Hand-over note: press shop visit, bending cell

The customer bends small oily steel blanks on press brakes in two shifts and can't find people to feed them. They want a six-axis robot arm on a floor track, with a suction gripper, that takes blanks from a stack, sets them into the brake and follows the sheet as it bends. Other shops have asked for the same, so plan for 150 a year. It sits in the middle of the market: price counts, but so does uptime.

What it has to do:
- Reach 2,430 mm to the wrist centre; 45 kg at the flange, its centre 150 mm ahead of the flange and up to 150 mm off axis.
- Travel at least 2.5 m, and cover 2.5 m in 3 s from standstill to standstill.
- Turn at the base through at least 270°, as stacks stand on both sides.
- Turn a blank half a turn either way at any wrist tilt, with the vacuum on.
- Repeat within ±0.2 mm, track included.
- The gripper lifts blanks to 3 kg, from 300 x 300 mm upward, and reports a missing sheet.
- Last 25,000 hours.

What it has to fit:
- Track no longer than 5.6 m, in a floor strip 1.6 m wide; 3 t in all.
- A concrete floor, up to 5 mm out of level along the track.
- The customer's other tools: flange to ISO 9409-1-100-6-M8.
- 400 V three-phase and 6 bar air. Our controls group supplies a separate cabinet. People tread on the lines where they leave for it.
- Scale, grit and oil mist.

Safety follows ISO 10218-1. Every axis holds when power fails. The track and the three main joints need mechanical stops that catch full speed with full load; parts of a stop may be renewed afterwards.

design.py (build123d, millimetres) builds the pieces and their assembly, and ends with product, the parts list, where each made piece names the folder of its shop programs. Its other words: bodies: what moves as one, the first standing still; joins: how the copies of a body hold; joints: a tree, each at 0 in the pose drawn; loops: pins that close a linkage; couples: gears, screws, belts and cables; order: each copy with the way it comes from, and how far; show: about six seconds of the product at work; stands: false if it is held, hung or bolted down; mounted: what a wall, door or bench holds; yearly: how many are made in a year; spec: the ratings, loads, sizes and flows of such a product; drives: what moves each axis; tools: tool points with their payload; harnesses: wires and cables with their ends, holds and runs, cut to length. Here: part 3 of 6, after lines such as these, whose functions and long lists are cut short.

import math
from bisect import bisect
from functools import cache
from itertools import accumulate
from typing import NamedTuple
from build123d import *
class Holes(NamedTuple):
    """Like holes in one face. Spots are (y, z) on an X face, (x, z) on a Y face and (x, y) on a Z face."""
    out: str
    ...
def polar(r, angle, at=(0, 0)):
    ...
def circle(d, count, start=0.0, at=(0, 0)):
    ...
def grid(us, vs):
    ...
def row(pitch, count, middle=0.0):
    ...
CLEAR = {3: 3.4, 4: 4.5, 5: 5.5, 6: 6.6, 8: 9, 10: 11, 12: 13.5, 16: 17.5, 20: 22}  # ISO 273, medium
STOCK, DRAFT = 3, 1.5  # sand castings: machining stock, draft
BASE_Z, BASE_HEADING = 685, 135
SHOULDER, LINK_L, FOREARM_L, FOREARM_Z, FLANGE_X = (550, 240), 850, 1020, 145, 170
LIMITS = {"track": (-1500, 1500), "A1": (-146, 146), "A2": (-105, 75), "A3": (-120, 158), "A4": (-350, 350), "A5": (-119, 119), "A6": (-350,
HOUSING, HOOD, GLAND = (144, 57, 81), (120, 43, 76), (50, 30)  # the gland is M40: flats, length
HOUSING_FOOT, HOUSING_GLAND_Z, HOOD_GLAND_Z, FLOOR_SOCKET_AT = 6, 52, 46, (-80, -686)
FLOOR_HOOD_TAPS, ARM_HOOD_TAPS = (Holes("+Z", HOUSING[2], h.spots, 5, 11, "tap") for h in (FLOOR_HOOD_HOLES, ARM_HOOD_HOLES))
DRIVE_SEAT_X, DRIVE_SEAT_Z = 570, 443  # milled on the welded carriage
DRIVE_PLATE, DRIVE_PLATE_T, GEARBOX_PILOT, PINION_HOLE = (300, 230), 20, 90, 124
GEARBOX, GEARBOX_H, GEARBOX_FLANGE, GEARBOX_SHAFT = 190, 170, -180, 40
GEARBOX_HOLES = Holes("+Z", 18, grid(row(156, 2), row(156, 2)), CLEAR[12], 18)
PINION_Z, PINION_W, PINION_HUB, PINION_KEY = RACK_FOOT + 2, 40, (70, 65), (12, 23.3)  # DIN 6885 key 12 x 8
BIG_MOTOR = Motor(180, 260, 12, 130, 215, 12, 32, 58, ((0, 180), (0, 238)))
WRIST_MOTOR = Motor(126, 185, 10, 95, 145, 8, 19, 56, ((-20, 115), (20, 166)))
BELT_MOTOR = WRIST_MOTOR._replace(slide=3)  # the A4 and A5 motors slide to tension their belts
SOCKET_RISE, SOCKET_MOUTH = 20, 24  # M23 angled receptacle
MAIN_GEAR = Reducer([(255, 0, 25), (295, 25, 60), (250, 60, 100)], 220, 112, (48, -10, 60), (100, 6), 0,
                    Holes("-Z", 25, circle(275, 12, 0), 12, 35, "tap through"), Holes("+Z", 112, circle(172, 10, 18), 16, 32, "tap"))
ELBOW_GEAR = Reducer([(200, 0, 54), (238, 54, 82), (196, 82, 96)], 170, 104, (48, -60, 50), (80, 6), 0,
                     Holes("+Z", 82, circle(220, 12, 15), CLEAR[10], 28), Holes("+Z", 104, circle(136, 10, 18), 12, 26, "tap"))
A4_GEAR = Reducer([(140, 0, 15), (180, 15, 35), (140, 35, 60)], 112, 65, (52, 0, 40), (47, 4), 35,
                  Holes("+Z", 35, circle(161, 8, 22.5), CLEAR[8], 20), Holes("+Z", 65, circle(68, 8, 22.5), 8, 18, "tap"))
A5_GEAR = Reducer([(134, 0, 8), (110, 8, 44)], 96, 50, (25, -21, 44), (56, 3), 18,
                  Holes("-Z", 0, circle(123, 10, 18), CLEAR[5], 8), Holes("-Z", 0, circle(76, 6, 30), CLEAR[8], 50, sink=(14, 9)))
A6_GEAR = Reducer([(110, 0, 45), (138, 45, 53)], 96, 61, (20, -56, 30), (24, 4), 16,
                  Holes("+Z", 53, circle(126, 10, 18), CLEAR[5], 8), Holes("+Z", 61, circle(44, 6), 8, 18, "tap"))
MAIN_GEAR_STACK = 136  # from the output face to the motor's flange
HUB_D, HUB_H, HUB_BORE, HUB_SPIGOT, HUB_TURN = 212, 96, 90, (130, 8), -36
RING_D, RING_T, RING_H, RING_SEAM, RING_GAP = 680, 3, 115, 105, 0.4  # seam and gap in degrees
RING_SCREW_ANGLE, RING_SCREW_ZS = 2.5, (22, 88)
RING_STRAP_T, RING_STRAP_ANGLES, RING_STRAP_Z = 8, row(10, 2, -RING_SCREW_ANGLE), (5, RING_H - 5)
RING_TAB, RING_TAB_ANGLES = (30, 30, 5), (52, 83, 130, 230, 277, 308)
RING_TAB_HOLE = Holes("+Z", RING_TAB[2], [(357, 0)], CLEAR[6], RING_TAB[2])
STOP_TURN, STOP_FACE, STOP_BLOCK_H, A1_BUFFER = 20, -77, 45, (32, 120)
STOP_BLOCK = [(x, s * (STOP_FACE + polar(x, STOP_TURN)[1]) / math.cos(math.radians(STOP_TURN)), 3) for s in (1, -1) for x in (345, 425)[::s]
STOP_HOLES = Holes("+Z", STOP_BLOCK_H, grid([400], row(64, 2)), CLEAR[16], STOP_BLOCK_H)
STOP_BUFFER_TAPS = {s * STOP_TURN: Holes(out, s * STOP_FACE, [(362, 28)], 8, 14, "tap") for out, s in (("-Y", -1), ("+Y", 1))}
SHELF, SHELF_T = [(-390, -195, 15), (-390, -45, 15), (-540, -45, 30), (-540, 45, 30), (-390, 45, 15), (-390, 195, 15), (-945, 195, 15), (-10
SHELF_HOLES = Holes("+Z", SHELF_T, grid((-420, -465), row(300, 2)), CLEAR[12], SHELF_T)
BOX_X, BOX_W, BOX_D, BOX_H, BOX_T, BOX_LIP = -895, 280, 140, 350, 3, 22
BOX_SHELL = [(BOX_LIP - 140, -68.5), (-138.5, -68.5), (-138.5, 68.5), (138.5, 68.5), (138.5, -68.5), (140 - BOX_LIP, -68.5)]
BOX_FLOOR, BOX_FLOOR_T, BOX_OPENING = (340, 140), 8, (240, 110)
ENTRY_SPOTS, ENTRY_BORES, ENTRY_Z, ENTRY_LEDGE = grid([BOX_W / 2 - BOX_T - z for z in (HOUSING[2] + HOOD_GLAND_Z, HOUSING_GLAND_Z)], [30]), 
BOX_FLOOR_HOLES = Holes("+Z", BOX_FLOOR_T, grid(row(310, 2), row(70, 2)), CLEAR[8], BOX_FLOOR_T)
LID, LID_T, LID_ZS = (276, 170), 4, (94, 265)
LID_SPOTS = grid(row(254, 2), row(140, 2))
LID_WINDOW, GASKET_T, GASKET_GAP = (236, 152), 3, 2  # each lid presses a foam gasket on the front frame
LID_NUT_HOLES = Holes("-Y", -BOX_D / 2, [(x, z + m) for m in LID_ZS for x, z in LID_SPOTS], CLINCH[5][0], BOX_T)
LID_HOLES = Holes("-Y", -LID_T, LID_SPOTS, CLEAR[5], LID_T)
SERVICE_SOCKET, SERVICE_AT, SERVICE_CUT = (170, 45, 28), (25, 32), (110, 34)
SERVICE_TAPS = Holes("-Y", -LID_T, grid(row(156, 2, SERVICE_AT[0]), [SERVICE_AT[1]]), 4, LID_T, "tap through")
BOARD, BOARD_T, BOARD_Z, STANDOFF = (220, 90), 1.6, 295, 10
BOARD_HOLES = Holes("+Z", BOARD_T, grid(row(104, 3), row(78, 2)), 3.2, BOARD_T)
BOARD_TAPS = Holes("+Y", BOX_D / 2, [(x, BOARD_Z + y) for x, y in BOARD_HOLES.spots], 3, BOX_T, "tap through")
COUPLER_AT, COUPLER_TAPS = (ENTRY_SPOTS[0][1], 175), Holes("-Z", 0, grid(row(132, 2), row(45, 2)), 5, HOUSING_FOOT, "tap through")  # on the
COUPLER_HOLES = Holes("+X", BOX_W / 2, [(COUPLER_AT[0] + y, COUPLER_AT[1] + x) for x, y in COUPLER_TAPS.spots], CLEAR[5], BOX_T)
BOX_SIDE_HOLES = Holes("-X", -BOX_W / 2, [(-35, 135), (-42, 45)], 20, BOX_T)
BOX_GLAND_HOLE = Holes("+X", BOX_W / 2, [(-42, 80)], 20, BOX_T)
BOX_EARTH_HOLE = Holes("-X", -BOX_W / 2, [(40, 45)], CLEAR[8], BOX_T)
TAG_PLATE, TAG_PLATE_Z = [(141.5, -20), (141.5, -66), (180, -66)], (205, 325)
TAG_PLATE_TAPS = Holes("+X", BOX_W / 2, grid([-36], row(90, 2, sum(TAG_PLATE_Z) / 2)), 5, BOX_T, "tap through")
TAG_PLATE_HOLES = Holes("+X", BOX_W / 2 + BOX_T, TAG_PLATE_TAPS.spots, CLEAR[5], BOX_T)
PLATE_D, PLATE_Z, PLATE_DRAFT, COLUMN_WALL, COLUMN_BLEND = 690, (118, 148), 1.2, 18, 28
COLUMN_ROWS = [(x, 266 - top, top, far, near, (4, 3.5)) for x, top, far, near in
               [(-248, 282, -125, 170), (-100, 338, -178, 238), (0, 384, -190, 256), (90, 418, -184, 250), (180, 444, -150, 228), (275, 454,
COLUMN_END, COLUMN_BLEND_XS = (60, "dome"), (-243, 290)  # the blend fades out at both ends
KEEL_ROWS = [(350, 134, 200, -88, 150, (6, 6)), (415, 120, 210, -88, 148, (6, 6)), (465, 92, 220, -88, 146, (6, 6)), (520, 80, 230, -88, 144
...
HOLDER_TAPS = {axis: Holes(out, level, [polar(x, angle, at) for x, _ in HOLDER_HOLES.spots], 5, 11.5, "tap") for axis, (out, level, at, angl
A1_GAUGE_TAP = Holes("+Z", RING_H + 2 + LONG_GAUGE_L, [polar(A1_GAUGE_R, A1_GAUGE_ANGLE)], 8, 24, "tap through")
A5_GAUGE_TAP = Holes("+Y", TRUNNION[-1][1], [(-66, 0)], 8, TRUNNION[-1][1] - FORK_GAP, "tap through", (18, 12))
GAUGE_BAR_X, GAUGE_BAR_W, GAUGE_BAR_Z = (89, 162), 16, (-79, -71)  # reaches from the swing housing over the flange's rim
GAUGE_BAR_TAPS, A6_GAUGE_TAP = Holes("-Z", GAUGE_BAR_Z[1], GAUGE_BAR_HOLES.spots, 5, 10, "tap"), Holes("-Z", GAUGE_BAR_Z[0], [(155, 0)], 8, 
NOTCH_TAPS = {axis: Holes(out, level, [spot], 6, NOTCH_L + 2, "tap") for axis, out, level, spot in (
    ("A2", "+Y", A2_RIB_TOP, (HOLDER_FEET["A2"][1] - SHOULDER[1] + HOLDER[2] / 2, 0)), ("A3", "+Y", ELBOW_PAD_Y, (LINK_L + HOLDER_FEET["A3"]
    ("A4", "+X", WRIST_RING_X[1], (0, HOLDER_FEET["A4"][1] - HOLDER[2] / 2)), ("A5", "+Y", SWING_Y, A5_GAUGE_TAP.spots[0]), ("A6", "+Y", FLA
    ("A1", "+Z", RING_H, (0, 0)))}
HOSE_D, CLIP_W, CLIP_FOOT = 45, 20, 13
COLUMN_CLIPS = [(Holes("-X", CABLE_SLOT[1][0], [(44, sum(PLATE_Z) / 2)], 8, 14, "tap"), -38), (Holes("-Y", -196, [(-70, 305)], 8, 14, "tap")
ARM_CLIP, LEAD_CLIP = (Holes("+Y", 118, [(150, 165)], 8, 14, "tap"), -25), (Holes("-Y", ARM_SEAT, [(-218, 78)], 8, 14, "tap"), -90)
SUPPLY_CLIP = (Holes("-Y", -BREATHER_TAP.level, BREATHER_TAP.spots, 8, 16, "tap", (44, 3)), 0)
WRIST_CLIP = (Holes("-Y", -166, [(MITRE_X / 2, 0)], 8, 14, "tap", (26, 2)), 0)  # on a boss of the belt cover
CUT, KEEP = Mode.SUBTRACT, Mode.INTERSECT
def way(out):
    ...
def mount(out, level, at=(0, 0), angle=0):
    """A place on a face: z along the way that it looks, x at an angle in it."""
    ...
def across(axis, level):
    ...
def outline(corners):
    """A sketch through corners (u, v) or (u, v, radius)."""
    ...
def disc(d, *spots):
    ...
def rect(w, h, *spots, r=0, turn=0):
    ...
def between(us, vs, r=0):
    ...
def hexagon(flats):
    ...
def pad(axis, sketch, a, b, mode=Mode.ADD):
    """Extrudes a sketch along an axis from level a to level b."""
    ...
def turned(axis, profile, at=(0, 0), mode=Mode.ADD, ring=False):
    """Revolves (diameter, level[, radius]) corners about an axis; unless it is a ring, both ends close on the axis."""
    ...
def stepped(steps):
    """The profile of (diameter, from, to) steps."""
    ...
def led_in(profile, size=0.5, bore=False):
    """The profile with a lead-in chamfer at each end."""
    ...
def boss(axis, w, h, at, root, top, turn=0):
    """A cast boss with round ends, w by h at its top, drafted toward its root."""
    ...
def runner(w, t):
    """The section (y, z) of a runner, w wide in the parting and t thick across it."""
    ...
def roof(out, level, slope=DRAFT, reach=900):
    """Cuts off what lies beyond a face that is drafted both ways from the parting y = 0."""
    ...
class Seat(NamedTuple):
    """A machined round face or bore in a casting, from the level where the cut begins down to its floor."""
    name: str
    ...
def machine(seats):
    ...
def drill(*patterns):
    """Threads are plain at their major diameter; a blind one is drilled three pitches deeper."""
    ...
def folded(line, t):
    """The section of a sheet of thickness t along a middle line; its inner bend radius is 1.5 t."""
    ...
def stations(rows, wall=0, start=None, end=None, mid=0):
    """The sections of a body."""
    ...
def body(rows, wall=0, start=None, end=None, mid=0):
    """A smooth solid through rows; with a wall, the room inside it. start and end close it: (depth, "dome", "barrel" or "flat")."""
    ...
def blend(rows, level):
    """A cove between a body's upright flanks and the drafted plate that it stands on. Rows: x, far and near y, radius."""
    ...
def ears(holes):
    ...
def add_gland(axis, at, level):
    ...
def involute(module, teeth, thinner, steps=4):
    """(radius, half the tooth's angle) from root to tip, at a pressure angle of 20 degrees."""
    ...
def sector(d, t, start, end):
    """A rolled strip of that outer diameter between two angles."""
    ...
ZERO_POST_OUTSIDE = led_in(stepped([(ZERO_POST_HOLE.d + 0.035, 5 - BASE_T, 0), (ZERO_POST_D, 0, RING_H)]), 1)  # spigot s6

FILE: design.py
def make_zero_post():
    with BuildPart() as p:
        turned("Z", ZERO_POST_OUTSIDE)
        drill(NOTCH_TAPS["A1"])
    return p.part


def make_base_ring():
    with BuildPart() as p:
        pad("Z", sector(RING_D, RING_T, RING_GAP - RING_SCREW_ANGLE, 360 - RING_SCREW_ANGLE), 0, RING_H)
        drill(RING_HOLES)
    return p.part


RING_HOLES = Holes("+X", RING_D / 2, grid([0], RING_SCREW_ZS), CLEAR[6], RING_T + 1)
RING_STRAP_TAPS = Holes("+X", RING_D / 2 - RING_T, RING_HOLES.spots, 6, RING_STRAP_T + 1, "tap through")


def make_ring_strap():
    with BuildPart() as p:
        pad("Z", sector(RING_D - 2 * RING_T, RING_STRAP_T, *RING_STRAP_ANGLES), *RING_STRAP_Z)
        drill(RING_STRAP_TAPS)
    return p.part


def make_ring_tab():
    with BuildPart() as p:
        pad("Z", rect(*RING_TAB[:2], (RING_D / 2 + RING_TAB[0] / 2, 0), r=2), 0, RING_TAB[2])
        drill(RING_TAB_HOLE)
    return p.part


def make_stop_block():
    with BuildPart() as p:
        pad("Z", outline(STOP_BLOCK), 0, STOP_BLOCK_H)
        drill(STOP_HOLES)
        for turn, tap in STOP_BUFFER_TAPS.items():
            with Locations(Rot(0, 0, turn)):
                drill(tap)
    return p.part


def make_slot_cover():
    """Closes the column's cable slot; its tongue is the dog that meets the A1 stop."""
    (low, high), half, dog = SLOT_COVER_Z, SLOT_LUG_W / 2, DOG_W / 2
    with BuildPart() as p:
        pad("X", outline([(-dog, low, 4), (dog, low, 4), (dog, 70), (half, PLATE_Z[0], 4), (half, high, 4), (-half, high, 4), (-half, PLATE_Z[0], 4), (-dog, 70)]), SLOT_LUG_X - SLOT_COVER_T, SLOT_LUG_X)
        drill(SLOT_COVER_HOLES)
    return p.part


GUARD_HOLES = [Holes("+Z", t.level + GUARD_T, t.spots, CLEAR[6], GUARD_T) for t in GUARD_TAPS]


def make_motor_guard():
    with BuildPart() as p:
        pad("Y", folded(GUARD, GUARD_T), -GUARD_W / 2, GUARD_W / 2)
        drill(*GUARD_HOLES, GUARD_PAD_TAPS)
    return p.part


def make_guard_pad():
    with BuildPart() as p:
        pad("Z", rect(GUARD_PAD[0], GUARD_W), GUARD_PAD_TAPS.level, GUARD_PAD_HOLES.level)
        drill(GUARD_PAD_HOLES)
    return p.part


# ---- Shelf and junction box
BOX_ON_BASE = Pos(BOX_X, 0, 0) * Rot(0, 0, -BASE_HEADING)
BOX_TAPS = Holes("+Z", SHELF_T, [tuple((BOX_ON_BASE * Pos(*s)).position)[:2] for s in BOX_FLOOR_HOLES.spots], 8, SHELF_T, "tap through")


def make_shelf():
    with BuildPart() as p:
        pad("Z", outline(SHELF) - BOX_ON_BASE * rect(BOX_OPENING[0] - 2 * ENTRY_LEDGE, BOX_OPENING[1], r=20), 0, SHELF_T)
        drill(SHELF_HOLES, BOX_TAPS)
    return p.part


def make_box_floor():
    with BuildPart() as p:
        pad("Z", rect(*BOX_FLOOR, r=5) - rect(*BOX_OPENING, r=20), 0, BOX_FLOOR_T)
        drill(BOX_FLOOR_HOLES)
    return p.part


def make_entry_plate():
    low, high = row(CLIP_W, 2, ENTRY_Z)
    with BuildPart() as p:
        pad("Z", rect(BOX_OPENING[0] + 0.6, BOX_OPENING[1] + 0.6, r=20), 0, BOX_FLOOR_T)
        for spot, bore in zip(ENTRY_SPOTS, ENTRY_BORES):
            pad("Z", disc(bore + 8, spot), BOX_FLOOR_T, high)
            turned("Z", [(bore + 6, 0), (bore, low), (bore, high)], spot, CUT)
    return p.part


BOX_CUT_HOLES, BOX_DRILLED_HOLES = [BOX_SIDE_HOLES, BOX_GLAND_HOLE, BOX_EARTH_HOLE], [LID_NUT_HOLES, BOARD_TAPS, COUPLER_HOLES, TAG_PLATE_TAPS]


def make_box_shell():
    with BuildPart() as p:
        pad("Z", folded(BOX_SHELL, BOX_T), BOX_FLOOR_T, BOX_H)
        drill(*BOX_CUT_HOLES, *BOX_DRILLED_HOLES)
    return p.part


def make_box_roof():
    with BuildPart() as p:
        pad("Z", rect(BOX_W, BOX_D, r=2.5 * BOX_T), BOX_H, BOX_H + BOX_T)
    return p.part


def make_box_frame():
    """Welded all round to shell, floor and roof."""
    face = -BOX_D / 2 - BOX_T
    with BuildPart() as p:
        pad("Y", between(row(LID[0], 2), (BOX_FLOOR_T / 2, BOX_H + BOX_T), 6) - rect(*LID_WINDOW, *grid([0], LID_ZS), r=4), face, -BOX_D / 2)
        drill(LID_NUT_HOLES._replace(level=face, d=CLEAR[5]))
    return p.part


def make_tag_plate():
    with BuildPart() as p:
        pad("Z", folded(TAG_PLATE, BOX_T), *TAG_PLATE_Z)
        drill(TAG_PLATE_HOLES)
    return p.part


def make_lid_gasket():
    with BuildPart() as p:
        pad("Y", rect(*LID, r=6) - rect(*LID_WINDOW, r=4) - disc(CLEAR[5], *LID_SPOTS), GASKET_GAP - GASKET_T, GASKET_GAP)
    return p.part


def make_upper_lid():
    with BuildPart() as p:
        pad("Y", rect(*LID, r=6), -LID_T, 0)
        drill(LID_HOLES)
    return p.part


def make_lower_lid():
    with BuildPart() as p:
        pad("Y", rect(*LID, r=6) - rect(*SERVICE_CUT, SERVICE_AT, r=3), -LID_T, 0)
        drill(LID_HOLES, SERVICE_TAPS)
    return p.part


def make_service_socket():
    w, h, t = SERVICE_SOCKET
    with BuildPart() as p:
        pad("Z", rect(w, h, r=12), 0, 4)
        pad("Z", rect(w - 32, h, r=8), 4, t)
        fillet(p.edges().group_by(Axis.Z)[-1], 3)
        pad("Y", disc(7, (0, t / 2)), *row(h + 18, 2))  # pivots of the locking lever
        pad("Z", between((-w / 2 - 24, 4), row(h + 8, 2), 4) - between((-w / 2, w), row(h + 2, 2)), *row(10, 2, t / 2))
        pad("Z", rect(SERVICE_CUT[0] - 2, SERVICE_CUT[1] - 2, r=3), -8, 0)
        pad("Z", disc(CLEAR[4], *[(x - SERVICE_AT[0], 0) for x, _ in SERVICE_TAPS.spots]), 0, 4, CUT)
    return p.part


def make_coupler():
    length, width, height = HOUSING
    with BuildPart() as p:
        pad("Z", rect(length, width, r=4), 0, HOUSING_FOOT)
        pad("Z", rect(HOOD[0], width, r=4), HOUSING_FOOT, height)
        pad("Z", ears(ARM_HOOD_TAPS), height - 20, height)
        add_gland("X", (0, HOUSING_GLAND_Z), HOOD[0] / 2)
        drill(COUPLER_TAPS, ARM_HOOD_TAPS)
    return p.part


def make_resolver_board():
    with BuildPart() as p:
        pad("Z", rect(*BOARD), 0, BOARD_T)
        drill(BOARD_HOLES)
    return p.part


# ---- Column
def motor_taps(motor, out, level, at=(0, 0), turn=0, depth=22):
    return Holes(out, level, circle(motor.bolt_circle, 4, 45 + turn, at), motor.screw, depth, "tap through")


def main_gear_seats(axis, at, face, mouth):
    """The pocket of a main reducer whose output face lies at that level, and the seat of its motor."""
    (spigot, _, shoulder), (flange, *_) = MAIN_GEAR.case[:2]
    back, motor = face + MAIN_GEAR.length, face + MAIN_GEAR_STACK
    return [Seat("reducer flange", "-" + axis, at, flange + 5, mouth, back - shoulder, cored=spigot - 2 * STOCK),
            Seat("reducer pilot", "-" + axis, at, spigot, back - shoulder, back + 2, True, BIG_MOTOR.pilot - 2 * STOCK),
            Seat("motor pilot", "-" + axis, at, BIG_MOTOR.pilot, back + 2, motor + 1, True, BIG_MOTOR.pilot - 2 * STOCK),
            Seat("motor face", "+" + axis, at, WELL_D - 6, motor + STOCK + 1, motor, cored=BIG_MOTOR.pilot - 2 * STOCK)]


def main_gear_core(seats, top):
    """The cored profile under those seats, which runs on as the motor's well."""
    flange, pilot, bore, face = seats
    return [(flange.d - 2 * STOCK, flange.start - 40), (flange.d - 2 * STOCK, flange.floor - STOCK), (flange.cored, flange.floor - STOCK), (flange.cored, pilot.floor - STOCK),
            (bore.cored, pilot.floor - STOCK), (bore.cored, face.floor + STOCK), (WELL_D, face.floor + STOCK), (WELL_D + 12, top)]


def clip_seat(clip, rise, d=76):
    tap, angle = clip
    middle = (mount(tap.out, 0, tap.spots[0], angle) * Pos(0, d / 2 - 18, 0)).position
    return Seat("clip pad", tap.out, tuple(round(v) for v, a in zip(middle, "XYZ") if a != tap.out[1]), d, tap.level + rise * sum(way(tap.out)), tap.level)


A1_SEATS = main_gear_seats("Z", (0, 0), HUB_H, PLATE_Z[0] - 1)
A2_SEATS = main_gear_seats("Y", SHOULDER, LINK_FACE, BARREL_Y[0] - 1)
COLUMN_SEATS = [*A1_SEATS, *A2_SEATS, *[clip_seat(c, 10) for c in COLUMN_CLIPS[1:]], *[Seat("guard pad", "+Z", t.spots[0], 60, t.level + 14, t.level) for t in GUARD_TAPS],
                Seat("gauge pad", "+Z", A1_GAUGE_TAP.spots[0], 32, A1_GAUGE_TAP.level + 4, A1_GAUGE_TAP.level), Seat("holder pad", "+Z", (SHOULDER[0], -45), 106, HOLDER_FEET["A2"][1] + 6, HOLDER_FEET["A2"][1])]
A2_BUFFER_TAPS = {limit + s * (A2_OVERRUN + A2_RIB_ANGLE): Holes(out, -s * A2_BUFFER[1], [A2_BUFFER_AT], 8, 14, "tap") for limit, s, out in zip(LIMITS["A2"], (-1, 1), ("-Z", "+Z"))}
A2_LUG_CUT, A2_LUG_LANE = (181, 230), A2_BUFFER[1] - 10  # the cutter's way along a lug's face


def about_a2(angle):
    return Pos(SHOULDER[0], 0, SHOULDER[1]) * Rot(0, angle, 0)


A1_CASE_HOLES = Holes("-Z", A1_SEATS[0].floor, MAIN_GEAR.case_holes.spots, CLEAR[12], A1_MOTOR_Z - A1_SEATS[0].floor)
A2_CASE_HOLES = Holes("-Y", A2_SEATS[0].floor, [(SHOULDER[0] + u, SHOULDER[1] + v) for u, v in MAIN_GEAR.case_holes.spots], CLEAR[12], A1_CASE_HOLES.depth)
A1_MOTOR_TAPS, A2_MOTOR_TAPS = motor_taps(BIG_MOTOR, "+Z", A1_MOTOR_Z), motor_taps(BIG_MOTOR, "+Y", A2_MOTOR_Y, SHOULDER)
COLUMN_HOLES = [A1_CASE_HOLES, A2_CASE_HOLES, A1_MOTOR_TAPS, A2_MOTOR_TAPS, LIFT_TAPS, A1_GAUGE_TAP, HOLDER_TAPS["A2"], *GUARD_TAPS, *[c[0] for c in COLUMN_CLIPS]]


@cache
def column_skin():
    with BuildPart(mode=Mode.PRIVATE) as plate:
        pad("Z", disc(PLATE_D), PLATE_Z[0] - 1, PLATE_Z[1] + 1)
        pad("Z", outline([(SLOT_LUG_X - STOCK, -SLOT_LUG_W / 2), (SLOT_LUG_X - 2 * STOCK, 0), (SLOT_LUG_X - STOCK, SLOT_LUG_W / 2), (-260, SLOT_LUG_W / 2 + 80), (-260, -SLOT_LUG_W / 2 - 80)]), PLATE_Z[0] - 1, PLATE_Z[1] + 1)
        roof("-Z", PLATE_Z[0], PLATE_DRAFT)
        roof("+Z", PLATE_Z[1], PLATE_DRAFT)
    with BuildPart(mode=Mode.PRIVATE) as p:
        add(body(COLUMN_ROWS, start=COLUMN_END))
        roof("-Z", PLATE_Z[0] + 9)
        add(body(KEEL_ROWS))
        turned("Y", [(BARREL_D - 6, BARREL_Y[0], 5), (BARREL_D, 0), (BARREL_D - 8, BARREL_Y[1], 6)], SHOULDER)
        add(plate.part)
        rear, front = COLUMN_BLEND_XS
        add(blend([(x, far, near, min(COLUMN_BLEND, 1 + (x - rear) / 2, 1 + (front - x) / 3)) for x, _, _, far, near, *_ in stations(COLUMN_ROWS, start=COLUMN_END) if rear < x < front], PLATE_Z[1]))
        for x in LIFT_PAD_XS:  # pads for the fork-lift pockets
            boss("Y", 34, 112, (x, LIFT_PAD_Z), 150, LIFT_PAD_Y)
        boss("Y", 30, 16, (LIFT_PAD_XS[0] - 22, LIFT_PAD_Z + 12), 150, LIFT_PAD_Y - 14)
        for angle, tap in A2_BUFFER_TAPS.items():
            lug = lambda grow: outline([(r + grow * a, math.copysign(w + grow * b, tap.level)) for (r, w), (a, b) in zip(A2_LUG, ((-1, -1), (1, -1), (1, 1), (-1, 2)))])
            loft([about_a2(angle) * (across("Y", y) * lug(grow)) for y, grow in ((0, STOCK), (A2_LUG_Y[0], 0))], ruled=True)
        _, foot, (x, y), _ = HOLDER_FEET["A2"]
        loft([across("Y", level) * between((x - w, x + w), (foot - 20, z)) for level, w, z in ((0, 27, foot + 5), (y - 6, 24, foot + 2))], ruled=True)
        side, top = COLUMN_CLIPS[1][0], COLUMN_CLIPS[2][0]
        turned("Y", [(40, -120), (32, side.level - STOCK)], side.spots[0])
        for tap in GUARD_TAPS:
            turned("Z", [(30, tap.level - 30), (28, tap.level + STOCK), (2, tap.level + STOCK + 2)], tap.spots[0])
        x, y = top.spots[0]
        loft([across("Y", level) * between((x - w, x + w), (135, z)) for level, w, z in ((-150, 22, top.level + 6), (y - 16, 16, top.level + STOCK))], ruled=True)  # rib under the hose clip
    return p.part


@cache
def column_cores():
    """The hollow of the shell with its ways out, and the two reducer pockets."""
    with BuildPart(mode=Mode.PRIVATE) as room:
        add(body(COLUMN_ROWS, COLUMN_WALL, start=COLUMN_END))
        pad("Z", rect(1400, 800), -300, PLATE_Z[1] + 2, CUT)
        pad("Z", disc(WELL_D + 2 * COLUMN_WALL + 10), 0, 600, CUT)
        pad("Y", disc(BARREL_D - 4, SHOULDER), -200, 300, CUT)
        pad("Y", disc(28, *LIFT_TAPS.spots), LIFT_PAD_Y - 2 * LIFT_TAPS.depth, LIFT_PAD_Y, CUT)
        pad("Z", disc(COLUMN_WINDOW[1], (COLUMN_WINDOW[0], 0)), PLATE_Z[0] - 41, PLATE_Z[1] + 10)
        pad("Y", disc(COLUMN_PORT[1], COLUMN_PORT[0]), -150, -40)
        pad("X", disc(BARREL_PORT[1], BARREL_PORT[0]), 340, 440)
        turned("Z", main_gear_core(A1_SEATS, 480))
        turned("Y", main_gear_core(A2_SEATS, BARREL_Y[1] + 40), SHOULDER)
    return room.part


def make_column():
    with BuildPart() as p:
        add(column_skin())
        add(column_cores(), mode=CUT)
        machine(COLUMN_SEATS)
        pad("Z", outline(CABLE_SLOT), PLATE_Z[0] - 1, PLATE_Z[1] + 1, CUT)
        pad("Z", between((SLOT_LUG_X - 20, SLOT_LUG_X), (-SLOT_LUG_W, SLOT_LUG_W)), PLATE_Z[0] - 1, PLATE_Z[1] + 1, CUT)
        drill(*COLUMN_HOLES, SLOT_COVER_TAPS)
        for angle, tap in A2_BUFFER_TAPS.items():
            face = pad("Y", between((A2_LUG_CUT[0] - 10, A2_LUG_CUT[1]), row(20, 2, math.copysign(A2_LUG_LANE, tap.level)), 9.99), A2_LUG_Y[0] - 1, A2_LUG_Y[1], Mode.PRIVATE)
            with Locations(about_a2(angle)):
                add(face, mode=CUT)
                drill(tap)
    return p.part


# ---- Link arm
LINK_SEATS = [Seat("buffer pad", "+Y", ELBOW_PAD_AT, ELBOW_PAD[1] + 8, ELBOW_PAD_Y + STOCK + 1, ELBOW_PAD_Y)]
LINK_SEATS += [seat for at, gear, opening in LINK_HUBS for seat in (
    Seat("reducer face", "+Y", at, gear.output + 30, LINK_FACE + STOCK + 1, LINK_FACE, cored=gear.pilot[0] - 2 * STOCK),
    Seat("reducer pilot", "+Y", at, gear.pilot[0], LINK_FACE, LINK_FLOOR - 1, True, gear.pilot[0] - 2 * STOCK),
    Seat("cover face", "-Y", at, opening + LINK_RIM + 10, LINK_BACK - STOCK - 1, LINK_BACK, cored=opening),
    Seat("screw face", "-Y", at, opening - 2, LINK_FLOOR - STOCK - 1, LINK_FLOOR, cored=gear.pilot[0] - 2 * STOCK))]


@cache
def link_skin():
    with BuildPart(mode=Mode.PRIVATE) as p:
        add(body(LINK_ROWS, start=(LINK_ROWS[0][2], "barrel"), end=(LINK_ROWS[-1][2], "barrel"), mid=LINK_MID))
        for at, gear, opening in LINK_HUBS:
            turned("Y", [(gear.output + 14, LINK_FACE + STOCK), (gear.output + 20, LINK_FLOOR - 8)], at)
            turned("Y", [(opening + LINK_RIM + 12, LINK_MID - 20), (opening + LINK_RIM, LINK_BACK - STOCK)], at)
        pad("X", Pos(LINK_MID, 0) * runner(*LINK_GATE), LINK_GATE_X, LINK_GATE_X + 8)
        inner, outer = A2_RIB
        loft([across("Y", y) * sector(2 * (outer + grow), outer - inner + 2 * grow, *row(2 * A2_RIB_ANGLE + grow / 2, 2)) for y, grow in ((LINK_FACE - 14, 2), (A2_RIB_TOP, 0))], ruled=True)
        boss("Y", *ELBOW_PAD, ELBOW_PAD_AT, LINK_FACE - 14, ELBOW_PAD_Y + STOCK)
    return p.part


@cache
def link_core():
    with BuildPart(mode=Mode.PRIVATE) as room:
        add(body(LINK_ROWS, LINK_WALL, start=(LINK_ROWS[0][2], "barrel"), end=(LINK_ROWS[-1][2], "barrel"), mid=LINK_MID))
        pad("Y", rect(62, 128, (ELBOW_BUFFER_TAPS.spots[0][0], 0), r=20), ELBOW_BUFFER_Y[0] - ELBOW_BUFFER_TAPS.depth, LINK_FACE, CUT)
        for at, gear, opening in LINK_HUBS:
            pad("Y", disc(gear.output + 10, at), LINK_FLOOR - STOCK, LINK_FACE, CUT)
            pad("Y", disc(opening + LINK_RIM, at), LINK_BACK, LINK_BACK + 24, CUT)
            turned("Y", stepped([(gear.pilot[0] - 2 * STOCK, LINK_FACE + 40, LINK_MID), (opening, LINK_MID, LINK_BACK - 40)]), at)
    return room.part


def make_link_arm():
    with BuildPart() as p:
        add(link_skin())
        add(link_core(), mode=CUT)
        machine(LINK_SEATS)
        pad("Y", outline(ELBOW_BUFFER), ELBOW_BUFFER_Y[0], ELBOW_PAD_Y, CUT)
        drill(*LINK_HOLES, *LINK_COVER_TAPS, ELBOW_BUFFER_TAPS, NOTCH_TAPS["A2"], NOTCH_TAPS["A3"])
    return p.part


# ---- Arm housing
ARM_END_WALL = 18
A3_BACK = LINK_FACE + ELBOW_GEAR.length + 2

ARM_SEATS = [Seat("reducer face", "-Y", (0, 0), ELBOW_BARREL + 4, ARM_SEAT - STOCK - 1, ARM_SEAT, cored=ELBOW_GEAR.case[0][0] - 2 * STOCK),
             Seat("reducer pilot", "-Y", (0, 0), ELBOW_GEAR.case[0][0], ARM_SEAT, A3_BACK, True, ELBOW_GEAR.case[0][0] - 2 * STOCK),
             Seat("motor pilot", "+Y", (0, 0), BIG_MOTOR.pilot, A3_MOTOR_Y, A3_MOTOR_Y - 23, True, BIG_MOTOR.pilot - 2 * STOCK),
             Seat("plug face", "+Y", BELT_PLUG_AT, BELT_PLUG_D + 22, BELT_PLUG_Y + 8, BELT_PLUG_Y),
             Seat("plug hole", "+Y", BELT_PLUG_AT, BELT_PLUG_D, BELT_PLUG_Y, BELT_PLUG_Y - 32, True),
             clip_seat(ARM_CLIP, STOCK + 1), clip_seat(LEAD_CLIP, STOCK, 52),
             Seat("extension pilot", "+X", ON_AXIS, ARM_NOSE_BORE, ARM_FRONT, ARM_FRONT - 23, True, ARM_NOSE_BORE - 2 * STOCK),
             Seat("A4 motor opening", "-X", A4_MOTOR_AT, WRIST_MOTOR.pilot + 2 * BELT_MOTOR.slide, ARM_STEP, ARM_STEP + ARM_END_WALL + 1),
             Seat("A5 motor opening", "-X", A5_MOTOR_AT, WRIST_MOTOR.pilot + 2 * BELT_MOTOR.slide, ARM_REAR, ARM_REAR + ARM_END_WALL + 1, cored=WRIST_MOTOR.pilot - 2 * STOCK),
             Seat("A6 motor pilot", "-X", ON_AXIS, WRIST_MOTOR.pilot, ARM_REAR, ARM_REAR + ARM_END_WALL + 1, True, WRIST_MOTOR.pilot - 2 * STOCK),
             Seat("retainer face", "-X", ON_AXIS, 90, BULKHEAD[0] - STOCK - 1, BULKHEAD[0], cored=TUNNEL_D),
             Seat("shaft bearing", "-X", ON_AXIS, BEARINGS["6908"][1], BULKHEAD[0], BULKHEAD[0] + BEARINGS["6908"][2], True, TUNNEL_D),
             *[Seat("valve plate pad", "+Z", at, 40, VALVE_PLATE_TAPS.level + 6, VALVE_PLATE_TAPS.level) for at in VALVE_PLATE_TAPS.spots]]
A3_CASE_TAPS = Holes("-Y", ARM_SEAT, ELBOW_GEAR.case_holes.spots, 10, 20, "tap")
A3_MOTOR_TAPS = motor_taps(BIG_MOTOR, "+Y", A3_MOTOR_Y, turn=A3_MOTOR_TURN, depth=21)._replace(kind="tap")
WRIST_MOTOR_TAPS = [motor_taps(WRIST_MOTOR, "-X", x, at, depth=17)._replace(kind="tap") for x, at in ((ARM_STEP, A4_MOTOR_AT), (ARM_REAR, A5_MOTOR_AT), (ARM_REAR, ON_AXIS))]
ARM_HOLES = [A3_CASE_TAPS, A3_MOTOR_TAPS, *WRIST_MOTOR_TAPS, BULKHEAD_TAPS, EXTENSION_TAPS, VALVE_PLATE_TAPS, ARM_CLIP[0], LEAD_CLIP[0], HOLDER_TAPS["A3"], KEY_WAY_TAP]
A3_FLAT_Y = 1  # how far the flat under the gauge holder and its probe reaches
ARM_STEP_Y = BELT_CENTRES - WRIST_MOTOR.square / 2 - BELT_MOTOR.slide - 1


@cache
def arm_skin():
    with BuildPart(mode=Mode.PRIVATE) as bulge:
        add(body(BULGE_ROWS))
        roof("-X", ARM_STEP - 8)
    with BuildPart(mode=Mode.PRIVATE) as p:
        add(body(ARM_ROWS))
        add(bulge.part)
        add(body(ARM_RIB_ROWS))
        turned("X", [(ARM_COLLAR - 16, ARM_FRONT - 32), (ARM_COLLAR, ARM_FRONT - 24), (ARM_COLLAR, ARM_FRONT + 8)], ON_AXIS)
        roof("-X", ARM_REAR - 5)
        roof("+X", ARM_FRONT + 5)
        turned("Y", [(ELBOW_BARREL - 4, ARM_SEAT - STOCK), (ELBOW_BARREL, 0), (ELBOW_BARREL - 4, A3_MOTOR_Y + 12, 5)])
        loft([across("Y", y) * rect(w, w, r=42, turn=A3_MOTOR_TURN) for y, w in ((A3_MOTOR_Y + STOCK, A3_RECESS + 6), (130, A3_RECESS + 24))], ruled=True, mode=CUT)
        (inner, outer), (start, end) = ELBOW_LUG, ELBOW_LUG_ANGLES
        loft([across("Y", y) * sector(2 * (outer + grow), outer - inner + 2 * grow, start - grow / 3, end + grow / 3) for y, grow in ((-55, 2), (ELBOW_LUG_TOP, 0))], ruled=True)
        foot = HOLDER_FEET["A3"][1]
        loft([across("Y", y) * between((-w, w), (foot + 24, z)) for y, w, z in ((0, 27, foot - 4), (ARM_SEAT + 1, 24, foot - 2))], ruled=True)
        turned("Y", [(BELT_PLUG_D + 20, 160), (BELT_PLUG_D + 14, BELT_PLUG_Y + STOCK)], BELT_PLUG_AT)
        turned("Y", [(34, 60), (28, ARM_CLIP[0].level + STOCK)], ARM_CLIP[0].spots[0])
        for at in VALVE_PLATE_TAPS.spots:
            turned("Z", [(32, 238), (30, VALVE_PLATE_TAPS.level + STOCK), (2, VALVE_PLATE_TAPS.level + STOCK + 2)], at)
    return p.part


@cache
def arm_cores():
    with BuildPart(mode=Mode.PRIVATE) as pocket:
        add(body(BULGE_ROWS[:-1], ARM_WALL))
        pad("X", rect(600, 800), ARM_REAR - 20, ARM_STEP + ARM_END_WALL, CUT)
    with BuildPart(mode=Mode.PRIVATE) as room:
        add(body(ARM_ROWS, ARM_WALL))
        add(pocket.part)
        pad("X", rect(600, 800), ARM_REAR + ARM_END_WALL, ARM_FRONT - EXTENSION_TAPS.depth, KEEP)
        pad("X", between((-100, 48), (0, 300)), BULKHEAD[0] - STOCK, BULKHEAD[1], CUT)
        pad("Y", disc(ELBOW_BARREL - 14), -100, 120, CUT)
        pad("Y", between((-70, 70), (-160, -90)), -100, 120, CUT)
        pad("Y", rect(A3_RECESS + 36, A3_RECESS + 36, r=50, turn=A3_MOTOR_TURN), A3_MOTOR_Y - ARM_WALL, 120, CUT)
        pad("Y", disc(HOSE_WAY_D + 2 * ARM_WALL, HOSE_WAY), -120, 120, CUT)
        pad("Z", disc(30, *VALVE_PLATE_TAPS.spots), VALVE_BOSS_FOOT, 280, CUT)
        pad("X", disc(TUNNEL_D, ON_AXIS), BULKHEAD[0] - 5, 150)
        pad("X", disc(ARM_NOSE_BORE - 2 * STOCK, ON_AXIS), 400, ARM_FRONT + 50)
        pad("X", disc(WRIST_MOTOR.pilot - 2 * STOCK, ON_AXIS, A5_MOTOR_AT), ARM_REAR - 50, ARM_STEP)
    with BuildPart(mode=Mode.PRIVATE) as elbow:
        turned("Y", stepped([(ARM_SEATS[1].cored, ARM_SEAT - 40, A3_MOTOR_Y - 22), (ARM_SEATS[2].cored, A3_MOTOR_Y - 22, A3_MOTOR_Y + 40)]))
    with BuildPart(mode=Mode.PRIVATE) as hose:
        pad("Y", disc(HOSE_WAY_D, HOSE_WAY), -120, 130)
    return room.part, elbow.part, hose.part


def make_arm_housing():
    with BuildPart() as p:
        add(arm_skin())
        add(arm_cores(), mode=CUT)
        pad("X", rect(800, 800), ARM_REAR, ARM_FRONT, KEEP)
        pad("X", between((ARM_STEP_Y, 300), (-100, 300)), ARM_REAR - 1, ARM_STEP, CUT)
        pad("Y", rect(A3_RECESS, A3_RECESS, r=40, turn=A3_MOTOR_TURN), A3_MOTOR_Y, A3_MOTOR_Y + STOCK + 1, CUT)
        machine(ARM_SEATS)
        pad("Y", between((-60, 60), (-160, HOLDER_FEET["A3"][1])), ARM_SEAT, A3_FLAT_Y, CUT)
        drill(*ARM_HOLES)
    return p.part


# ---- Arm extension
EXTENSION_SPIGOT = 5
EXTENSION_PILOT = [(ARM_NOSE_BORE - 1.04, ARM_FRONT - EXTENSION_SPIGOT), (ARM_NOSE_BORE - 0.04, ARM_FRONT - EXTENSION_SPIGOT + 0.5), (ARM_NOSE_BORE - 0.04, ARM_FRONT)]
EXTENSION_SEATS = [Seat("reducer pilot", "+X", (0, 0), A4_GEAR.case[0][0], EXTENSION_END, 606, True, EXTENSION_ROOM[-1][0]),
                   Seat("screw face", "+X", (0, 0), EXTENSION_ROOM[0][0] - 1, EXTENSION_FLANGE + STOCK + 1, EXTENSION_FLANGE, cored=TUNNEL_D)]


@cache
def extension_skin():
    (_, rear), (_, front) = EXTENSION_SKIN[0], EXTENSION_SKIN[-1]
    with BuildPart(mode=Mode.PRIVATE) as p:
        with BuildSketch(Plane.XZ):
            with BuildLine():
                flank = Spline(*[(x, d / 2) for d, x in EXTENSION_SKIN])
                Polyline(flank @ 1, (front, 0), (rear, 0), flank @ 0)
            make_face()
        revolve(axis=Axis.X)
        roof("-X", rear + 0.5)
        roof("+X", EXTENSION_END + 5)
    return p.part


@cache
def extension_core():
    with BuildPart(mode=Mode.PRIVATE) as room:
        turned("X", [(TUNNEL_D, ARM_FRONT - 50), (TUNNEL_D, EXTENSION_ROOM[0][1]), EXTENSION_ROOM[0], *[(*c, 10) for c in EXTENSION_ROOM[1:-1]], EXTENSION_ROOM[-1], (EXTENSION_ROOM[-1][0], EXTENSION_END + 50)])
    return room.part


def make_extension():
    with BuildPart() as p:
        add(extension_skin())
        add(extension_core(), mode=CUT)
        turned("X", [*EXTENSION_PILOT, (300, ARM_FRONT), (300, EXTENSION_END)], mode=KEEP)
        machine(EXTENSION_SEATS)
        drill(EXTENSION_HOLES, WRIST_TAPS, SUPPLY_CLIP[0])
        with Locations(Rot(-BREATHER_TURN, 0, 0)):
            drill(BREATHER_TAP)
    return p.part


# ---- Wrist fork and its belt cover, cut from one skin
FORK_ENDS = dict(end=(FORK_ROWS[-1][2], "barrel"))
THROAT_SEAT = Seat("cap seat", "+X", (0, 0), THROAT_CAP[0], FORK_THROAT + 1, FORK_THROAT - THROAT_CAP[1], cored=THROAT_CAP[0] - 2 * STOCK)
FORK_WAY = SEALS["A5 shaft seal"][1] - 2 * STOCK
FORK_SEATS = [Seat("shaft bearing", "-X", (0, 0), BEARINGS["6005"][1], FORK_NECK, FORK_NECK + 16, True, FORK_WAY),
              Seat("shaft seal", "-X", (0, 0), SEALS["A5 shaft seal"][1], FORK_NECK + 16, FORK_SCREW_SEAT[1] + STOCK + 1, True, FORK_WAY),
              THROAT_SEAT,
              Seat("screw face", "+X", (0, 0), FORK_SCREW_SEAT[0], FORK_SCREW_SEAT[1] + STOCK + 1, FORK_SCREW_SEAT[1], cored=SEALS["A5 shaft seal"][1]),
              Seat("A5 reducer pilot", "-Y", (0, 0), A5_GEAR.case[1][0], FORK_FACE, 1 - FORK_GAP, True, A5_GEAR.case[1][0] - 2 * STOCK),
              Seat("cartridge pilot", "-Y", (MITRE_X, 0), CARTRIDGE[-1][0], FORK_FACE, -42, True, CARTRIDGE[-1][0] - 2 * STOCK),
              Seat("trunnion recess", "+Y", (0, 0), TRUNNION[-1][0] + 2, TRUNNION[-1][1] + 1, TRUNNION_TAPS.level),
              Seat("trunnion pilot", "+Y", (0, 0), TRUNNION[2][0], TRUNNION_TAPS.level, FORK_GAP - 1, True),
              Seat("cap face", "+Y", (MITRE_X, 0), BEARING_CAP[-1][0] + 8, CAP_SEAT_Y + STOCK + 1, CAP_SEAT_Y),
              Seat("cap pilot", "+Y", (MITRE_X, 0), BEARING_CAP[0][0], CAP_SEAT_Y, 52, True)]
A4_FLAT_X = -295  # how far the flat under the gauge holder reaches


@cache
def wrist_skin():
    with BuildPart(mode=Mode.PRIVATE) as p:
        add(body(FORK_ROWS, **FORK_ENDS))
        roof("-X", FORK_ROWS[0][0] + 0.2, 1.2)
    return p.part


@cache
def fork_skin():
    with BuildPart(mode=Mode.PRIVATE) as p:
        add(wrist_skin())
        pad("Y", rect(900, 300), -200, FORK_FACE - STOCK, CUT)
        pad("X", disc(NECK_D + 2 * STOCK), FORK_NECK - 8, FORK_CHAMBER[1])
        roof("-X", FORK_NECK - 4)
        turned("Y", [(BEARING_CAP[-1][0] + 6, 60), (BEARING_CAP[-1][0] + 2, CAP_SEAT_Y + STOCK)], (MITRE_X, 0))
    return p.part


@cache
def fork_core():
    with BuildPart(mode=Mode.PRIVATE) as room:
        pad("Z", between((FORK_THROAT, 120), (-FORK_GAP, FORK_GAP)), -110, 110)
        turned("X", [*stepped([(FORK_SEATS[0].cored, FORK_NECK - 45, FORK_SCREW_SEAT[1] + STOCK), (FORK_SCREW_SEAT[0] + 4, FORK_SCREW_SEAT[1] + STOCK, FORK_CHAMBER[1])]), (*FORK_CHAMBER, 6),
                     (FORK_CHAMBER[0], FORK_THROAT - THROAT_COLLAR - 4), (THROAT_SEAT.cored, FORK_THROAT - THROAT_COLLAR), (THROAT_SEAT.cored, FORK_THROAT + 5)])
        pad("Y", disc(A5_GEAR.case[1][0] - 2 * STOCK) + disc(CARTRIDGE[-1][0] - 2 * STOCK, (MITRE_X, 0)), FORK_FACE - 30, 0)
    return room.part


def make_wrist_fork():
    with BuildPart() as p:
        add(fork_skin())
        add(fork_core(), mode=CUT)
        pad("Y", rect(900, 300), -200, FORK_FACE, CUT)
        turned("X", [(NECK_D - 2, FORK_NECK), (NECK_D, FORK_NECK + 1), (NECK_D, FORK_ROWS[0][0] - 1), (400, FORK_ROWS[0][0] - 1), (400, 100)], mode=KEEP)
        machine(FORK_SEATS)
        pad("X", between((-80, 60), (-92, HOLDER_FEET["A4"][1])), FORK_NECK, A4_FLAT_X, CUT)
        drill(FORK_HOLES, A5_GEAR_TAPS, BELT_COVER_TAPS, CARTRIDGE_TAPS, CAP_TAPS, IDLER_TAPS, TRUNNION_TAPS, A5_GAUGE_TAP, HOLDER_TAPS["A4"], *OIL_TAPS)
    return p.part


BELT_COVER_PARTING = FORK_FACE + 2 * STOCK


@cache
def belt_cover_skin():
    with BuildPart(mode=Mode.PRIVATE) as p:
        add(wrist_skin())
        pad("Y", rect(900, 300), BELT_COVER_PARTING, 200, CUT)
        turned("Y", [(28, FORK_ROWS[0][3] + 2), (22, WRIST_CLIP[0].level)], WRIST_CLIP[0].spots[0])
    return p.part


@cache
def belt_cover_core():
    with BuildPart(mode=Mode.PRIVATE) as room:
        add(body(FORK_ROWS, BELT_COVER_WALL, **FORK_ENDS))
        pad("Y", rect(900, 300), BELT_COVER_PARTING, 200, CUT)
        roof("-X", FORK_ROWS[0][0] + BELT_COVER_WALL, 2)
        for x, z in BELT_COVER_TAPS.spots:  # screw bosses, joined to the wall
            loft([across("Y", y) * rect(w, 24 + w, (x, z + math.copysign(12, z)), r=w / 2 - 1) for y, w in ((FORK_FACE + 10, 16), (-145, 18))], ruled=True, mode=CUT)
        boss("Y", 330, 64, (-120, 0), BELT_COVER_PARTING, BELT_COVER_PARTING + 30)
    return room.part


def make_belt_cover():
    with BuildPart() as p:
        add(belt_cover_skin())
        add(belt_cover_core(), mode=CUT)
        pad("Y", rect(900, 300), FORK_FACE, 0, CUT)
        drill(BELT_COVER_HOLES, WRIST_CLIP[0])
    return p.part


# ---- Swing housing
SWING_SEATS = [Seat("A5 reducer recess", "-Y", (0, 0), A5_GEAR.case[1][0] + 4, -SWING_Y - 1, SWING_TAPS.level, cored=A5_GEAR.pilot[0] - 2 * STOCK),
               Seat("A5 reducer pilot", "-Y", (0, 0), A5_GEAR.pilot[0], SWING_TAPS.level, SWING_ROOM[1] + 1, True, A5_GEAR.pilot[0] - 2 * STOCK),
               Seat("trunnion bearing", "+Y", (0, 0), BEARINGS["6010"][1] - PRESS, SWING_Y, SWING_Y - BEARINGS["6010"][2] - 0.5, True),
               Seat("gear way", "+Y", (0, 0), 52, SWING_Y - BEARINGS["6010"][2], SWING_ROOM[2] - 1),
               Seat("nose face", "+X", (0, 0), SWING_NOSE[0] + 22, SWING_NOSE[1] + 6, SWING_NOSE[1], cored=A6_GEAR.case[0][0] - 2 * STOCK),
               Seat("A6 reducer pilot", "+X", (0, 0), A6_GEAR.case[0][0], SWING_NOSE[1], A6_GEAR_X - 1, True, A6_GEAR.case[0][0] - 2 * STOCK)]


@cache
def swing_skin():
    with BuildPart(mode=Mode.PRIVATE) as nose:
        turned("X", [(2 * SWING_Y - 4, 20), (2 * SWING_Y - 2, 81), (SWING_NOSE[0] + 4, 88, 5), (SWING_NOSE[0] - 4, SWING_NOSE[1] + 8)])
        roof("+X", SWING_NOSE[1] + 5)
        for s in (1, -1):  # flats that pass between the fork's tines
            pad("Z", outline([(0, s * (SWING_Y - 0.5)), (SWING_FLAT, s * (SWING_Y - 0.5)), (SWING_FLAT + 3, s * 80), (0, s * 80)]), -90, 90, CUT)
    with BuildPart(mode=Mode.PRIVATE) as p:
        turned("Y", [(SWING_D - 5, -SWING_Y, 6), (SWING_D, 0), (SWING_D - 5, SWING_Y, 6)])
        add(nose.part)
    return p.part


@cache
def swing_core():
    d, a, b = SWING_ROOM
    with BuildPart(mode=Mode.PRIVATE) as room:
        turned("Y", [(SWING_SEATS[1].cored, -SWING_Y - 30), (SWING_SEATS[1].cored, a), (d, a, 8), (d, b, 8)])
        turned("X", stepped([(TUNNEL_D, 10, A6_GEAR_X - 2), (SWING_SEATS[-1].cored, A6_GEAR_X - 2, SWING_NOSE[1] + 45)]))
    return room.part


def make_swing_housing():
    with BuildPart() as p:
        add(swing_skin())
        add(swing_core(), mode=CUT)
        machine(SWING_SEATS)
        pad("X", between((-40, 40), (-91, GAUGE_BAR_Z[1])), SWING_D / 2, FLANGE_X, CUT)
        drill(SWING_TAPS, A6_GEAR_TAPS, GAUGE_BAR_TAPS, GREASE_TAP, NOTCH_TAPS["A5"])
    return p.part


# ---- Motors and reducers
def keyed(d, play=0.0):
    """A shaft's section with its DIN 6885 key."""
    width, proud = {32: (10, 3), 40: (12, 3)}[d]
    return disc(d) + between((0, d / 2 + proud + play), row(width, 2))


def flatted(d):
    return disc(d) - between((d / 2 - SHAFT_FLAT, d), (-d, d))


def motor_level(m, share):
    """A level at a share of the frame's usual length; what lies in the rear half moves back with a longer stack."""
    return share * (m.length - m.longer) + m.longer * (share > 0.5)


def rotor_steps(m, play):
    """Front journal, magnet stack, brake disc, rear journal and resolver."""
    journal, room = m.shaft + 6 + 0.06 * play, play
    lumps = [(0.5 * m.square, 0.15, 0.6), (0.6 * m.square, 0.68, 0.73), (0.3 * m.square, 0.88, 0.96)]
    spans = [(d + room, motor_level(m, a) - 0.05 * room, motor_level(m, b) + 0.05 * room) for d, a, b in lumps]
    profile = [c for d, a, b in spans for c in ((journal, a), (d, a), (d, b), (journal, b))]
    return [(journal, -4), *profile[:-1]]


@cache
def make_motor(m):
    half, cover = m.square / 2, motor_level(m, 0.8)
    screws = circle(m.bolt_circle, 4, 45)
    relief = 2 * (half - screws[0][0] + m.screw + m.slide)
    with BuildPart() as p:
        turned("Z", [(m.pilot - 1.04, -4), (m.pilot - 0.04, -3.5), (m.pilot - 0.04, 0)])
        pad("Z", rect(m.square, m.square, r=0.1 * m.square), 0, m.flange)
        frame = rect(m.square, m.square) - rect(relief, relief, *grid((-half, half), (-half, half)), r=m.screw)
        pad("Z", frame, m.flange, m.length - 8)
        for seam in (motor_level(m, 0.12), motor_level(m, 0.55), cover):
            pad("Z", rect(m.square + 2, m.square + 2) - rect(m.square - 2, m.square - 2), seam - 0.8, seam + 0.8, CUT)
        loft([Plane.XY.offset(z) * outline(circle(f * m.square, 8, 22.5)) for z, f in ((m.length - 8, 1.0), (m.length, 0.9))], ruled=True)
        turned("Z", [(34, m.length), (34, m.length + 0.15 * m.square, 3)])  # cap over the release square
        cover_screws = circle(0.68 * m.square, 4, 45)
        pad("Z", disc(8.5, *cover_screws), m.length, m.length + 3)
        for spot in cover_screws:
            pad("Z", Pos(*spot) * hexagon(4), m.length + 1, m.length + 3, CUT)
        hole = CLEAR[m.screw]
        pad("Z", rect(hole, hole + 2 * m.slide, *screws, r=hole / 2 - 0.1) if m.slide else disc(hole, *screws), 0, m.flange, CUT)
        pad("X", disc(20, *m.sockets), half - 7, half, CUT)
        turned("Z", rotor_steps(m, 1), mode=CUT)
    return p.part


def make_big_rotor(m):
    with BuildPart() as p:
        turned("Z", [(m.shaft - 2, -m.shaft_l), (m.shaft, 1 - m.shaft_l), (m.shaft, -4), *rotor_steps(m, 0)])
        pad("Z", keyed(m.shaft), 3 - m.shaft_l, -15)
    return p.part


def make_wrist_rotor():
    with BuildPart() as p:
        turned("Z", rotor_steps(WRIST_MOTOR, 0))
        pad("Z", flatted(WRIST_MOTOR.shaft), -WRIST_MOTOR.shaft_l, -4)
    return p.part


def splined(play=0.0):
    module, teeth, _ = SPLINE
    flank = involute(module, teeth, -play, 2)
    return outline([polar(r + play, 360 * (k + 0.5) / teeth + s * a) for k in range(teeth) for s in (-1, 1) for r, a in flank[::-s]])


def make_socket_rotor():
    """The middle motor's shaft takes the A6 drive shaft in a splined socket."""
    with BuildPart() as p:
        turned("Z", [(WRIST_MOTOR.shaft + 3, -28), (WRIST_MOTOR.shaft + 3, -4), *rotor_steps(WRIST_MOTOR, 0)])
        pad("Z", splined(SLIP), -28, ARM_REAR - A6_SHAFT.start + END_FLOAT, CUT)
    return p.part


def make_motor_socket():
    with BuildPart() as p:
        turned("Z", stepped([(20, -6, 0), (22, 0, SOCKET_RISE)]))
        turned("X", [(25, -13, 6), (25, SOCKET_MOUTH)], (0, SOCKET_RISE))
    return p.part


def main_bearing(g, play):
    """The waist of a reducer's output on which its main bearing holds it."""
    middle = (g.case[-1][1] + g.case[-1][2]) / 2
    return [(g.output + 0.1 * play, middle - 2 + 0.02 * play), (g.output - 4 + 0.1 * play, middle - 2 + 0.02 * play), (g.output - 4 + 0.1 * play, middle + 2 - 0.02 * play), (g.output + 0.1 * play, middle + 2 - 0.02 * play)]


def input_profile(g, play):
    d, start, end = g.sleeve
    return stepped([(d + play, start, end - 12 - play), (d + 8 + 10 * play, end - 12 - play, end + play)])


def make_reducer_case(g):
    with BuildPart() as p:
        turned("Z", led_in(stepped([(d - (0.04 if d < 150 else 0.14), a, b) for d, a, b in g.case])))
        turned("Z", [(g.output + 0.1, 0), *main_bearing(g, 1), (g.output + 0.1, g.length)], mode=CUT)
        drill(g.case_holes)
    return p.part


def make_reducer_output(g):
    d, height = g.pilot[0] - 0.04, g.length + g.pilot[1]
    with BuildPart() as p:
        turned("Z", [(g.output, 0), *main_bearing(g, 0), (g.output, g.length), (d, g.length), (d, height - 0.5), (d - 1, height)])
        turned("Z", input_profile(g, 0.06), mode=CUT)
        if g.bore:
            pad("Z", disc(g.bore), 0, height, CUT)
        drill(g.output_holes, *[FLANGE_KEY] * (g is A6_GEAR))
    return p.part


def make_reducer_input(g):
    d, start, end = g.sleeve
    with BuildPart() as p:
        turned("Z", input_profile(g, 0))
        if g is A4_GEAR:
            pad("Z", flatted(A4_SHAFT.d + SLIP), start, A4_SHAFT.end - A4_GEAR_X + END_FLOAT, CUT)
            pad("Z", disc(A4_SHAFT.bore), start, end, CUT)
        elif g is A5_GEAR:
            pad("Z", disc(d + 1) - flatted(d), start, -4, CUT)
            turned("Z", stepped([(NEEDLES["HK1216"][1], start, start + NEEDLES["HK1216"][2]), (15, start + NEEDLES["HK1216"][2], end)]), mode=CUT)
        elif g is A6_GEAR:
            pad("Z", flatted(SMALL_MITRE[5] + PRESS), SMALL_MITRE[2] - A6_GEAR_X, start)
        else:
            pad("Z", keyed(BIG_MOTOR.shaft, 0.3), start, start + 50, CUT)
    return p.part


GEARBOX_MOTOR_TAPS = motor_taps(BIG_MOTOR, "-Y", GEARBOX_FLANGE, (0, GEARBOX_H / 2))
GEARBOX_Z = DRIVE_SEAT_Z + DRIVE_PLATE_T
PINION_TAP = Holes("-Z", PINION_Z + 1 - GEARBOX_Z, [(0, 0)], 12, 28, "tap")


def gearbox_wheel(play):
    return stepped([(50 + play, PINION_Z + PINION_HUB[1] - GEARBOX_Z, 30 - play), (130 + 10 * play, 30 - play, 54 + play), (50 + play, 54 + play, GEARBOX_H - 20 + play)])


def gearbox_pinion(play):
    return stepped([(48 + play, GEARBOX_FLANGE + 8, -66 - play), (60 + 10 * play, -66 - play, -36 + play)])

def make_gearbox():
    axis = (0, GEARBOX_H / 2)
    with BuildPart() as p:
        pad("Z", rect(GEARBOX, GEARBOX, r=3), 0, GEARBOX_H)
        pad("Z", rect(36, 36, *GEARBOX_HOLES.spots), GEARBOX_HOLES.level, GEARBOX_H - 18, CUT)
        pad("Z", disc(20, *GEARBOX_HOLES.spots), GEARBOX_H - 18, GEARBOX_H, CUT)
        pad("Z", disc(170), GEARBOX_H, GEARBOX_H + 8)
        turned("Z", led_in([(GEARBOX_PILOT - 0.04, -8), (GEARBOX_PILOT - 0.04, 1)]))
        pad("Y", rect(150, 150, axis, r=6), -GEARBOX / 2 - 25, -GEARBOX / 2)
        pad("Y", disc(140, axis), GEARBOX_FLANGE, -GEARBOX / 2)
        pad("Y", rect(BIG_MOTOR.square, BIG_MOTOR.square, axis, r=12), GEARBOX_FLANGE, GEARBOX_FLANGE + GEARBOX_MOTOR_TAPS.depth)
        pad("Y", disc(BIG_MOTOR.pilot, axis), GEARBOX_FLANGE, GEARBOX_FLANGE + 8, CUT)
        turned("Z", gearbox_wheel(0.06), mode=CUT)
        turned("Y", gearbox_pinion(0.06), axis, CUT)
        drill(GEARBOX_HOLES, GEARBOX_MOTOR_TAPS, Holes("+X", GEARBOX / 2, grid(row(96, 2), row(120, 2, axis[1])), 12, 14))
    return p.part


def make_gearbox_output():
    with BuildPart() as p:
        turned("Z", gearbox_wheel(0))
        pad("Z", keyed(GEARBOX_SHAFT), PINION_TAP.level, gearbox_wheel(0)[0][1])
        drill(PINION_TAP)
    return p.part


def make_gearbox_input():
    with BuildPart() as p:
        turned("Z", gearbox_pinion(0))
        pad("Z", keyed(BIG_MOTOR.shaft, 0.3), GEARBOX_FLANGE, GEARBOX_FLANGE + BIG_MOTOR.shaft_l + 2, CUT)
    return p.part


# ---- Wrist drive
def shaft_steps(s):
    """The ground diameters, with their ends."""
    shoulder = s.end - s.journal
    ends = [s.start, *[x for land in s.lands or [(s.start, shoulder)] for x in land], shoulder]
    steps = [(s.d + (PRESS if k % 2 else RUNNING), a, b) for k, (a, b) in enumerate(zip(ends, ends[1:]))] + [(s.d - 2 * SHAFT_FLAT + LIGHT_PRESS, shoulder, s.end)]
    return [step for step in steps if step[2] > step[1]]


def shaft_outside(s):
    return led_in(stepped(shaft_steps(s)))


def shaft_inside(s):
    seat, rear, front = s.seats
    steps = [(seat - PRESS, s.start, s.start + rear), (s.bore, s.start + rear, s.end - front), (seat - PRESS, s.end - front, s.end)]
    return led_in(stepped([step for step in steps if step[2] > step[1]]), 0.5, True)


def make_shaft(s):
    with BuildPart() as p:
        turned("Z", shaft_outside(s))
        if s.bore:
            turned("Z", shaft_inside(s), mode=CUT)
        for start, end in s.flats:
            pad("Z", between((s.d / 2 - SHAFT_FLAT, s.d), (-s.d, s.d)), start, end, CUT)
        if s is A6_SHAFT:
            pad("Z", disc(2 * s.d) - splined(), s.start, s.start + SPLINE[2], CUT)
            pad("Z", disc(2 * s.d) - disc(SPLINE_RELIEF[0]), s.start + SPLINE[2], s.start + SPLINE[2] + SPLINE_RELIEF[1], CUT)
    return p.part


def make_mitre_gear(gear):
    """A mitre gear with its cone's apex at the origin and a tooth a quarter pitch past +x."""
    # the slight curve of the Zerol teeth is left off
    module, teeth, front, hub, back, bore = gear
    pitch, c = module * teeth / 2, math.sqrt(0.5)
    virtual = pitch / c
    flank = involute(module, teeth / c, 0.15 * module, 3)
    flank.append((flank[-1][0] + 0.3 * module, 0.6 * flank[-1][1]))
    cone = lambda r: (r * c, pitch + (virtual - r) * c)
    corners = [Vector(*polar(cone(r)[0], s * (180 / teeth - a / c)), cone(r)[1]) for s in (1, -1) for r, a in flank[::s]]
    gap = Solid.make_loft([Wire.make_polygon([q * (f * virtual / (c * (q.X + q.Z))) for q in corners]) for f in (0.6, 1.15)], True)
    (tip, tip_z), (heel, heel_z) = cone(virtual + module), cone(virtual - 2.5 * module)
    with BuildPart() as p:
        turned("Z", [(2 * tip * front / tip_z, front), (2 * tip, tip_z), (2 * heel, heel_z), (hub, heel_z), (hub, back)])
        with PolarLocations(0, teeth, 270 / teeth):
            add(gap, mode=CUT)
        pad("Z", flatted(bore - GEAR_PRESS), 0, back, CUT)
        if gear is BIG_MITRE:
            pad("Z", disc(BEARINGS["6001"][1] - PRESS), 0, front + BEARINGS["6001"][2], CUT)
    return p.part


def make_pulley(pulley, bore, flanged):
    teeth, width = pulley
    r = teeth * BELT_PITCH / math.tau - BELT_LAND
    with BuildPart() as p:
        pad("Z", outline([polar(r - 1.1 * depth, math.degrees(((k + 0.5) * BELT_PITCH + 1.06 * u) / (r + BELT_LAND))) for k in range(teeth) for u, depth in BELT_TOOTH]), -width / 2 - 1, width / 2 + 1)
        for s in (1, -1) if flanged else ():
            pad("Z", disc(2 * r + 5), s * (width / 2 + 1), s * (width / 2 + 2.5))
        pad("Z", flatted(bore + SLIP), -width, width, CUT)
        pad("X", disc(5), 0, r + 3, CUT)
    return p.part
